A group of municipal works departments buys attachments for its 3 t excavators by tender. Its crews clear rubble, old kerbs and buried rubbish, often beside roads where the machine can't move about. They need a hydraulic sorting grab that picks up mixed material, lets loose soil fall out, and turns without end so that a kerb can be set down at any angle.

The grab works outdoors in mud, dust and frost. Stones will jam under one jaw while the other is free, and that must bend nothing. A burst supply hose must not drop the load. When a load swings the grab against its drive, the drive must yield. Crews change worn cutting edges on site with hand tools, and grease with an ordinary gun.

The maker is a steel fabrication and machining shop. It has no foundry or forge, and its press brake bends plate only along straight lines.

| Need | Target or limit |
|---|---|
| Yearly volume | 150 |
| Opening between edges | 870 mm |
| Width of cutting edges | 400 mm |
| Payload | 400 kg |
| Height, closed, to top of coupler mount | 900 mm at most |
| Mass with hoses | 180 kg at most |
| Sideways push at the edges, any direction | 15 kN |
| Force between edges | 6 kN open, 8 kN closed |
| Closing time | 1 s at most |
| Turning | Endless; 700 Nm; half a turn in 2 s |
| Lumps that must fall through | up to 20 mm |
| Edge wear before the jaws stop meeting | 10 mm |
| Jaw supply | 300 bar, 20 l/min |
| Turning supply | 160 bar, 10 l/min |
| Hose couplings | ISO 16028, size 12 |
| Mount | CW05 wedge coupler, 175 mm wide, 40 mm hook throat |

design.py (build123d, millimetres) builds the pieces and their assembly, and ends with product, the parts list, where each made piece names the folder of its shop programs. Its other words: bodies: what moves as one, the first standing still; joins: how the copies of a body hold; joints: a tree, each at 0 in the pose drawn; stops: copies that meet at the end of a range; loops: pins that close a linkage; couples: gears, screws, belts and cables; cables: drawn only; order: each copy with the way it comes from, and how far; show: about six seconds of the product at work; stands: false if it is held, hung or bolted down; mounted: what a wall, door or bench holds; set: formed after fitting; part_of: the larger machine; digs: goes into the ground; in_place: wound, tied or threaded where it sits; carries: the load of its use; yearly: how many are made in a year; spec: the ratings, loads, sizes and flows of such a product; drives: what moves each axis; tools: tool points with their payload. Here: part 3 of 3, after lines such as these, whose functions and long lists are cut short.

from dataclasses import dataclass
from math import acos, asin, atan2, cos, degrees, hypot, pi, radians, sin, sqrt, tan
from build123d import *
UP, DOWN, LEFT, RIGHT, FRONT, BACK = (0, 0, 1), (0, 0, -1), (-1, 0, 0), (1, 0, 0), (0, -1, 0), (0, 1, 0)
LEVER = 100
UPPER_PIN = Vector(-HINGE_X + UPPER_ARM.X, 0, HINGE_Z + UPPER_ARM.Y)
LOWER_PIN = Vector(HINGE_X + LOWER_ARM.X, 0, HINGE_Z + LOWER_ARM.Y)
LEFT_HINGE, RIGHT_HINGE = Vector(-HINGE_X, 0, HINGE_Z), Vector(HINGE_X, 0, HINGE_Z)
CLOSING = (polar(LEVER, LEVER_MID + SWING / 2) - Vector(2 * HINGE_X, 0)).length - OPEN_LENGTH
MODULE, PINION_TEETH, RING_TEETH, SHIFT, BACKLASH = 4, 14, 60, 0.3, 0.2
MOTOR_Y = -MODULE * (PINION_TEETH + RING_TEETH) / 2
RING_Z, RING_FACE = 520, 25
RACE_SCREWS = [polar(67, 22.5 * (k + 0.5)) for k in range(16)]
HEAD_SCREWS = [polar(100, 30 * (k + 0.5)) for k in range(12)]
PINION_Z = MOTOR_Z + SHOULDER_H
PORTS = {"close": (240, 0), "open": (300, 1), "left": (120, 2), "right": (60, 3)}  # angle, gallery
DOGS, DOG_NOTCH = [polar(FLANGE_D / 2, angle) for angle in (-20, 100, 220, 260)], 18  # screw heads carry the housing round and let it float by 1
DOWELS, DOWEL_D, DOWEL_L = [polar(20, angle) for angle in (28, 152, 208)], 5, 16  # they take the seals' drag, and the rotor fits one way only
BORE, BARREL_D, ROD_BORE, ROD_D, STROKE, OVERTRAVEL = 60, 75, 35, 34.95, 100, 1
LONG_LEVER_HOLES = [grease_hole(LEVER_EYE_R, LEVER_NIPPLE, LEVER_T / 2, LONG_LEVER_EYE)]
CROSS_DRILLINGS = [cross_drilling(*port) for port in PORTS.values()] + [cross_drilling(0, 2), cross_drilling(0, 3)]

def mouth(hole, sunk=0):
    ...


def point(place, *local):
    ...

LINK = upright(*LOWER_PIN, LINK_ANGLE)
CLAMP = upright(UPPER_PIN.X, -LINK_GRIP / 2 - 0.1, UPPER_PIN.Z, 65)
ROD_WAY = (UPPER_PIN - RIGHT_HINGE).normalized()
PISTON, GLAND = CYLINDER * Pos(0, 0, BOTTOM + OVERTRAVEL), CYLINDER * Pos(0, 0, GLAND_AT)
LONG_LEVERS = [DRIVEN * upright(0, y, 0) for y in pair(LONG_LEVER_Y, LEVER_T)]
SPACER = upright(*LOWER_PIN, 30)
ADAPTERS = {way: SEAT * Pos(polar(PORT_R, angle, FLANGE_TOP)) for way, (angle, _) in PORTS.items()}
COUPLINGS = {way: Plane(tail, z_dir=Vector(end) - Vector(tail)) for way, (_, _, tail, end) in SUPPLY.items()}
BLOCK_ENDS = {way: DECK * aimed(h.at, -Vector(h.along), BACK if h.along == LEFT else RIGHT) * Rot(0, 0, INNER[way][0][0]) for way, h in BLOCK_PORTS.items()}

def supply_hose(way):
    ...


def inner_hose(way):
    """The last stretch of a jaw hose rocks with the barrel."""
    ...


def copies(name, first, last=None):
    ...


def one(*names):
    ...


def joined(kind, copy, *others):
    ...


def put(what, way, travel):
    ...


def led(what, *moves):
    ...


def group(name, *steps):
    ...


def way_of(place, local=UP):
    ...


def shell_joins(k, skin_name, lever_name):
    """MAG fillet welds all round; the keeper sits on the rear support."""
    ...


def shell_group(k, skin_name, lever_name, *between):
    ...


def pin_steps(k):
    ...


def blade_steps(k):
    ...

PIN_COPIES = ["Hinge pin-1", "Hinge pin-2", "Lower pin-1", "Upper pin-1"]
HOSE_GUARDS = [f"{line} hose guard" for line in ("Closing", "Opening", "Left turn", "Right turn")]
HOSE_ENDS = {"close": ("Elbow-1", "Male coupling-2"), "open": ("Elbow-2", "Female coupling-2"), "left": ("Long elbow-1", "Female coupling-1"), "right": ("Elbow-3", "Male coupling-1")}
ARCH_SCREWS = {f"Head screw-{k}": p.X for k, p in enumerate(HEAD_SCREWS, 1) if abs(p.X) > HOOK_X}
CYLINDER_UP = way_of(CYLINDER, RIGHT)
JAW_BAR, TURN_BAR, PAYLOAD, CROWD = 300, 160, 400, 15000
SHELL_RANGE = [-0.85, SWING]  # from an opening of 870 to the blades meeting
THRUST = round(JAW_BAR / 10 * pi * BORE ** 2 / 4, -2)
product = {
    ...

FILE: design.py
    "joins": [
        *shell_joins(1, "Driven skin", "Long lever"), *shell_joins(2, "Following skin", "Short lever"), *joined("weld", "Lever spacer-1", *copies("Short lever", 2)),
        *joined("weld", "Head base-1", *copies("Hook plate", 2), "Head web-1"), *[j for k in (1, 2) for j in joined("weld", f"Hook plate-{k}", "Head web-1", f"Wedge lug-{k}")],
        *joined("weld", "Front side-1", "Deck-1", "Belly plate-1", "Bulkhead-1", "Side rib-1", "Frame boss-1", "Frame boss-3", *copies("Guard post", 2)),
        *joined("weld", "Rear side-1", "Deck-1", "Belly plate-1", "Bulkhead-1", "Side rib-2", "Frame boss-2", "Frame boss-4"),
        *joined("weld", "Deck-1", "Bulkhead-1", *copies("Side rib", 2), *copies("Guard post", 2)), ["Bulkhead-1", "Belly plate-1", "weld"],
        *[[f"Side rib-{k}", f"Frame boss-{k + 2}", "weld"] for k in (1, 2)], *joined("weld", "Skirt-1", "Pinion cap-1", *copies("Skirt lug", 2)),
        *[j for k in (1, 2) for j in joined("weld", f"Link plate-{k}", "Link web-1", f"Link boss-{k}")], *joined("weld", "Link plate-2", *copies("Keeper", 3, 4)),
        *[[f"Pin flag-{k}", name, "weld"] for k, name in enumerate(PIN_COPIES, 1)],
        *joined("weld", "Barrel-1", "Cylinder base-1", *copies("Port block", 2)), ["Rod eye-1", "Rod-1", "weld"],
        *[[f"Long bush-{k}", f"Frame boss-{k}", "press"] for k in range(1, 5)], ["Long bush-5", "Rod eye-1", "press"], *joined("press", "Cylinder base-1", *copies("Base bush", 2)),
        ["Guide bush-1", "Gland-1", "press"], ["Bearing outer ring-1", "Motor flange-1", "press"], ["Bearing inner ring-1", "Pinion-1", "press"], ["Cover cap-1", "Swivel cover-1", "press"],
        *[join for guard, ends in zip(one(*HOSE_GUARDS), HOSE_ENDS.values()) for join in joined("tie", guard, *ends)],  # each guard lies captive on its hose, between the ferrules
        ["V ring-1", "Toothed race-1", "press"], ["Race seal-1", "Inner race-1", "press"], *joined("clamp", "Upper pin-1", "Clamp cap-1", "Clamp body-1"),
    ],
    "joints": [
        {"name": "rotation", "type": "hinge", "on": "head", "moves": "frame", "at": [0, 0, RING_Z], "axis": UP},
        {"name": "pinion", "type": "hinge", "on": "frame", "moves": "pinion", "at": [0, MOTOR_Y, PINION_Z], "axis": UP},
        {"name": "driven shell", "type": "hinge", "on": "frame", "moves": "driven shell", "at": LEFT_HINGE, "axis": FRONT, "range": SHELL_RANGE},
        {"name": "following shell", "type": "hinge", "on": "frame", "moves": "following shell", "at": RIGHT_HINGE, "axis": BACK, "range": SHELL_RANGE},
        {"name": "link", "type": "hinge", "on": "driven shell", "moves": "link", "at": UPPER_PIN, "axis": BACK},
        {"name": "barrel", "type": "hinge", "on": "following shell", "moves": "barrel", "at": RIGHT_HINGE, "axis": BACK},
        {"name": "cylinder", "type": "slide", "on": "barrel", "moves": "rod", "at": GLAND.position, "axis": ROD_WAY, "range": [-OVERTRAVEL, CLOSING]},
    ],
    "loops": [{"between": ["rod", "link"], "at": UPPER_PIN, "axis": BACK}, {"between": ["link", "following shell"], "at": LOWER_PIN, "axis": BACK}],
    "stops": [{"joint": "cylinder", "at": -OVERTRAVEL, "between": ["Piston-1", "Cylinder base-1"]}, {"joint": "cylinder", "at": CLOSING, "between": ["Blade-1", "Blade-2"]}],
    "couples": [{"follows": "pinion", "drive": "rotation", "ratio": RING_TEETH / PINION_TEETH, "between": ["Pinion-1", "Toothed race-1"]}],
    # Rotation: 100 cm3 at 160 bar gives 210 N m, 850 after the 60 : 14 stage; 10 l/min turns the grab at 23 rpm.
    # Jaws: 300 bar on the 60 bore gives 85 kN, and between the edges 7.4 kN open to 10.2 kN closed; 20 l/min closes them in 0.8 s.
    "drives": [{"joint": "rotation", "by": ["Motor-1", "Motor shaft-1"], "rated": 850, "peak": 850, "speed": 135},
               {"joint": "cylinder", "by": ["Barrel-1", "Rod-1"], "rated": THRUST, "peak": THRUST, "speed": 118}],
    "tools": [{"on": "Belly plate-1", "at": [0, 0, 120], "payload_kg": PAYLOAD}],
    # There are no electrics. The excavator feeds two double-acting circuits, and its valves stop them:
    #   close, open (300 bar, 20 l/min): couplings, front elbows, galleries 1 and 2, rotor, block, inner hoses, holding valve, cylinder base and rod end;
    #     the valve keeps the oil behind the piston, also if a hose bursts, until about 75 bar in the opening line or 350 bar in the barrel opens it;
    #   left, right (160 bar, 10 l/min): couplings, rear elbows, galleries 3 and 4 with the relief valve across them, rotor, block, inner hoses, motor.
    "cables": [*[supply_hose(way) for way in PORTS], *[inner_hose(way) for way in PORTS]],
    "order": [
        group("head", "Head base-1", put("Head web-1", UP, 30), put(copies("Hook plate", 2), UP, 100), put("Wedge lug-1", LEFT, 20), put("Wedge lug-2", RIGHT, 20)),
        shell_group(1, "Driven skin", "Long lever"),
        shell_group(2, "Following skin", "Short lever", put("Lever spacer-1", BACK, 30)),
        group("link", "Link plate-1", put("Link boss-1", BACK, 20), put("Link web-1", BACK, 20), put("Link plate-2", BACK, 20), put("Link boss-2", FRONT, 20), put(copies("Keeper", 3, 4), BACK, 20)),
        *[group(f"pin {k}", name, put(f"Pin flag-{k}", BACK, 20)) for k, name in enumerate(PIN_COPIES, 1)],
        group("gland", "Gland-1", put("Guide bush-1", -ROD_WAY, 30), put("Rod seal-1", ROD_WAY, 30), put("Wiper-1", ROD_WAY, 20), put("Back-up ring-1", -ROD_WAY, 25), put("Gland O ring-1", -ROD_WAY, 25)),
        group("piston", "Piston-1", put("Piston O ring-1", ROD_WAY, 20), put("Piston seal-1", ROD_WAY, 30), put("Guide band-1", -ROD_WAY, 30), put("Guide band-2", ROD_WAY, 20)),
        group("rod", "Rod-1", put("Rod eye-1", ROD_WAY, 20), put("Long bush-5", BACK, 70), put("Nipple-6", CYLINDER_UP, 15), put("@gland", -ROD_WAY, 210),
              put("@piston", -ROD_WAY, 60), put("Piston lock screw-1", CYLINDER_UP, 25)),
        group("cylinder", "Barrel-1", put(copies("Port block", 2), CYLINDER_UP, 20), put("Cylinder base-1", -ROD_WAY, 20), put("Base bush-1", FRONT, 40), put("Base bush-2", BACK, 40),
              put("@rod", ROD_WAY, 200), put(["Gland lock screw-1", "Nipple-5"], CYLINDER_UP, 20), put("Holding valve-1", BACK, 60),
              put(copies("Hollow bolt", 2), BACK, 50), put("Banjo-7", BACK, 20), put("Banjo-8", CYLINDER_UP, 20)),
        group("relief", "Relief valve-1", put("Relief O ring-1", DOWN, 10)),
        group("swivel", "Swivel housing-1", *[put(name, DOWN, 90) for name in copies("Swivel seal", 5)[::-1]], put("Swivel guide band-1", DOWN, 20),
              put("Swivel guide band-2", UP, 30), put("Swivel wiper-1", UP, 20),
              *[put(f"Plug-{k}", -hole.along, 20) for k, hole in enumerate(CROSS_DRILLINGS, 1)], put("@relief", UP, 70), put(copies("Adapter", 4), UP, 60), put("Flange gasket-1", DOWN, 80)),
        {"group": "motor", "steps": [{"put": one("Motor", "Motor shaft")}, put("Key-1", RIGHT, 20), put("Motor flange-1", UP, 60)]},
        group("pinion", "Pinion-1", put(one("Bearing outer ring", "Bearing inner ring"), DOWN, 30)),
        group("gear case", "Skirt-1", put("Pinion cap-1", FRONT, 20), put(copies("Skirt lug", 2), UP, 50), put("Nipple-11", BACK, 15)),
        {"put": ["Deck-1"]}, put(one("Front side", "Rear side"), DOWN, 20), put(["Bulkhead-1", *copies("Side rib", 2)], DOWN, 230), put("Belly plate-1", DOWN, 30),
        put(["Frame boss-1", "Frame boss-3"], FRONT, 80), put(["Frame boss-2", "Frame boss-4"], BACK, 80), put(copies("Guard post", 2), FRONT, 100),
        put(["Long bush-1", "Long bush-3"], FRONT, 80), put(["Long bush-2", "Long bush-4"], BACK, 80), put(copies("Nipple", 4), UP, 20),
        led("Connection block-1", (0, 0, -30), (300, 0, 0)), put(copies("Block screw", 4), UP, 70), put(copies("Block O ring", 4), UP, 50),
        *[led(f"Banjo-{k}", way_of(place) * 45, onward) for k, (place, onward) in enumerate(zip(BLOCK_ENDS.values(), [(0, 100, 0), (0, 0, -250), (0, 0, -250), (0, -100, 0)]), 1)],
        led("@motor", (0, 0, -20), (0, -20, 0), (0, 0, -24), (0, -110, 0)), put(copies("Motor screw", 2), DOWN, 60), *[led(f"Banjo-{k}", (0, 60, 0), (0, 0, -30), (300, 0, 0)) for k in (5, 6)],
        put("@pinion", UP, 60), put("Pinion washer-1", UP, 20), put("Pinion screw-1", UP, 30),
        put("Race seal-1", UP, 50), put(one("Inner race", "Toothed race"), UP, 50), put(copies("Race screw", len(RACE_SCREWS)), UP, 70),
        put("@gear case", UP, 50), put(copies("Cap screw", 4), UP, 60), put("V ring-1", UP, 20),
        put("@head", UP, 30), put([name for name in copies("Head screw", len(HEAD_SCREWS)) if name not in ARCH_SCREWS], UP, 250),
        *[led(name, (0, 0, 40), (x, 0, 0)) for name, x in ARCH_SCREWS.items()], put(copies("Drive screw", len(DOGS)), UP, 220), put("Nipple-10", UP, 220),
        put(copies("Dowel", len(DOWELS)), UP, 80), put("Swivel rotor-1", UP, 150), put("Face ring-1", UP, 150), put("@swivel", UP, 270), put("Face ring-2", UP, 20),
        put("Swivel cover-1", UP, 20), put(copies("Swivel screw", 2), UP, 170), put("Cover cap-1", UP, 20),
        put("@link", way_of(LINK, LEFT), 400), put("@cylinder", -ROD_WAY, 400), put("@shell 2", RIGHT, 150), *pin_steps(2), put("@shell 1", LEFT, 200), *pin_steps(1), *pin_steps(3),
        put("@pin 4", BACK, 230), led("Clamp body-1", way_of(CLAMP, FRONT) * 12, (0, -21.5, 0), way_of(CLAMP, BACK) * 200),
        put("Clamp cap-1", way_of(CLAMP, BACK), 120), put(copies("Clamp screw", 2), way_of(CLAMP, BACK), 120),
        put(["Nipple-7", "Nipple-8"], way_of(LONG_LEVERS[0] * mouth(LONG_LEVER_HOLES[0])), 15), put("Nipple-9", way_of(SPACER, RIGHT), 15),
        *blade_steps(1), *blade_steps(2), put("Guard-1", FRONT, 100), put(copies("Guard screw", 2), LEFT, 25), put(copies("Guard screw", 3, 4), RIGHT, 25),
        put(copies("Elbow", 3), UP, 30), put("Long elbow-1", UP, 30), *[put(coupling, COUPLINGS[way].z_dir, 60) for way, (_, coupling) in reversed(HOSE_ENDS.items())],
        *[{"put": [name], "in_place": "threaded"} for name in one(*HOSE_GUARDS)],  # hoses come made up, with guards slid on and ends crimped
    ],
    "show": [{"move": {"cylinder": CLOSING}, "seconds": 1.2}, {"move": {"rotation": 180}, "seconds": 2}, {"move": {"cylinder": 0}, "seconds": 1.2}, {"move": {"rotation": 360}, "seconds": 2}],
    "stands": False,
    "mounted": copies("Hook plate", 2),
    "part_of": "3 t excavator with a CW05 wedge coupler",
    "digs": [*copies("Blade", 2), *copies("Lip", 2), *copies("Cheek", 4), *one("Driven skin", "Following skin")],
    "carries": [{"on": copies("Lip", 2), "newtons": 10 * PAYLOAD}, {"on": copies("Blade", 2), "newtons": CROWD, "way": BACK}],
    "spec": {"grams": 162000,
             "loads": [{"in": "Barrel-1", "bar": JAW_BAR}, {"in": "Swivel housing-1", "bar": JAW_BAR}, {"joint": "driven shell", "newton_metres": THRUST * LEVER / 1000}],  # one shell may take all the thrust
             "work": [{"drive": "cylinder", "by": "fluid", "out": "driven shell", "travel": 60, "newtons": 4_000_000, "rated": THRUST}],
             "flows": [{"of": "hydraulic oil", "bar": JAW_BAR if way in ("close", "open") else TURN_BAR, "in": point(ADAPTERS[way], 0, 0, -5), "out": point(BLOCK_ENDS[way], 0, 0, -5), "bore": 4} for way in PORTS]},
}
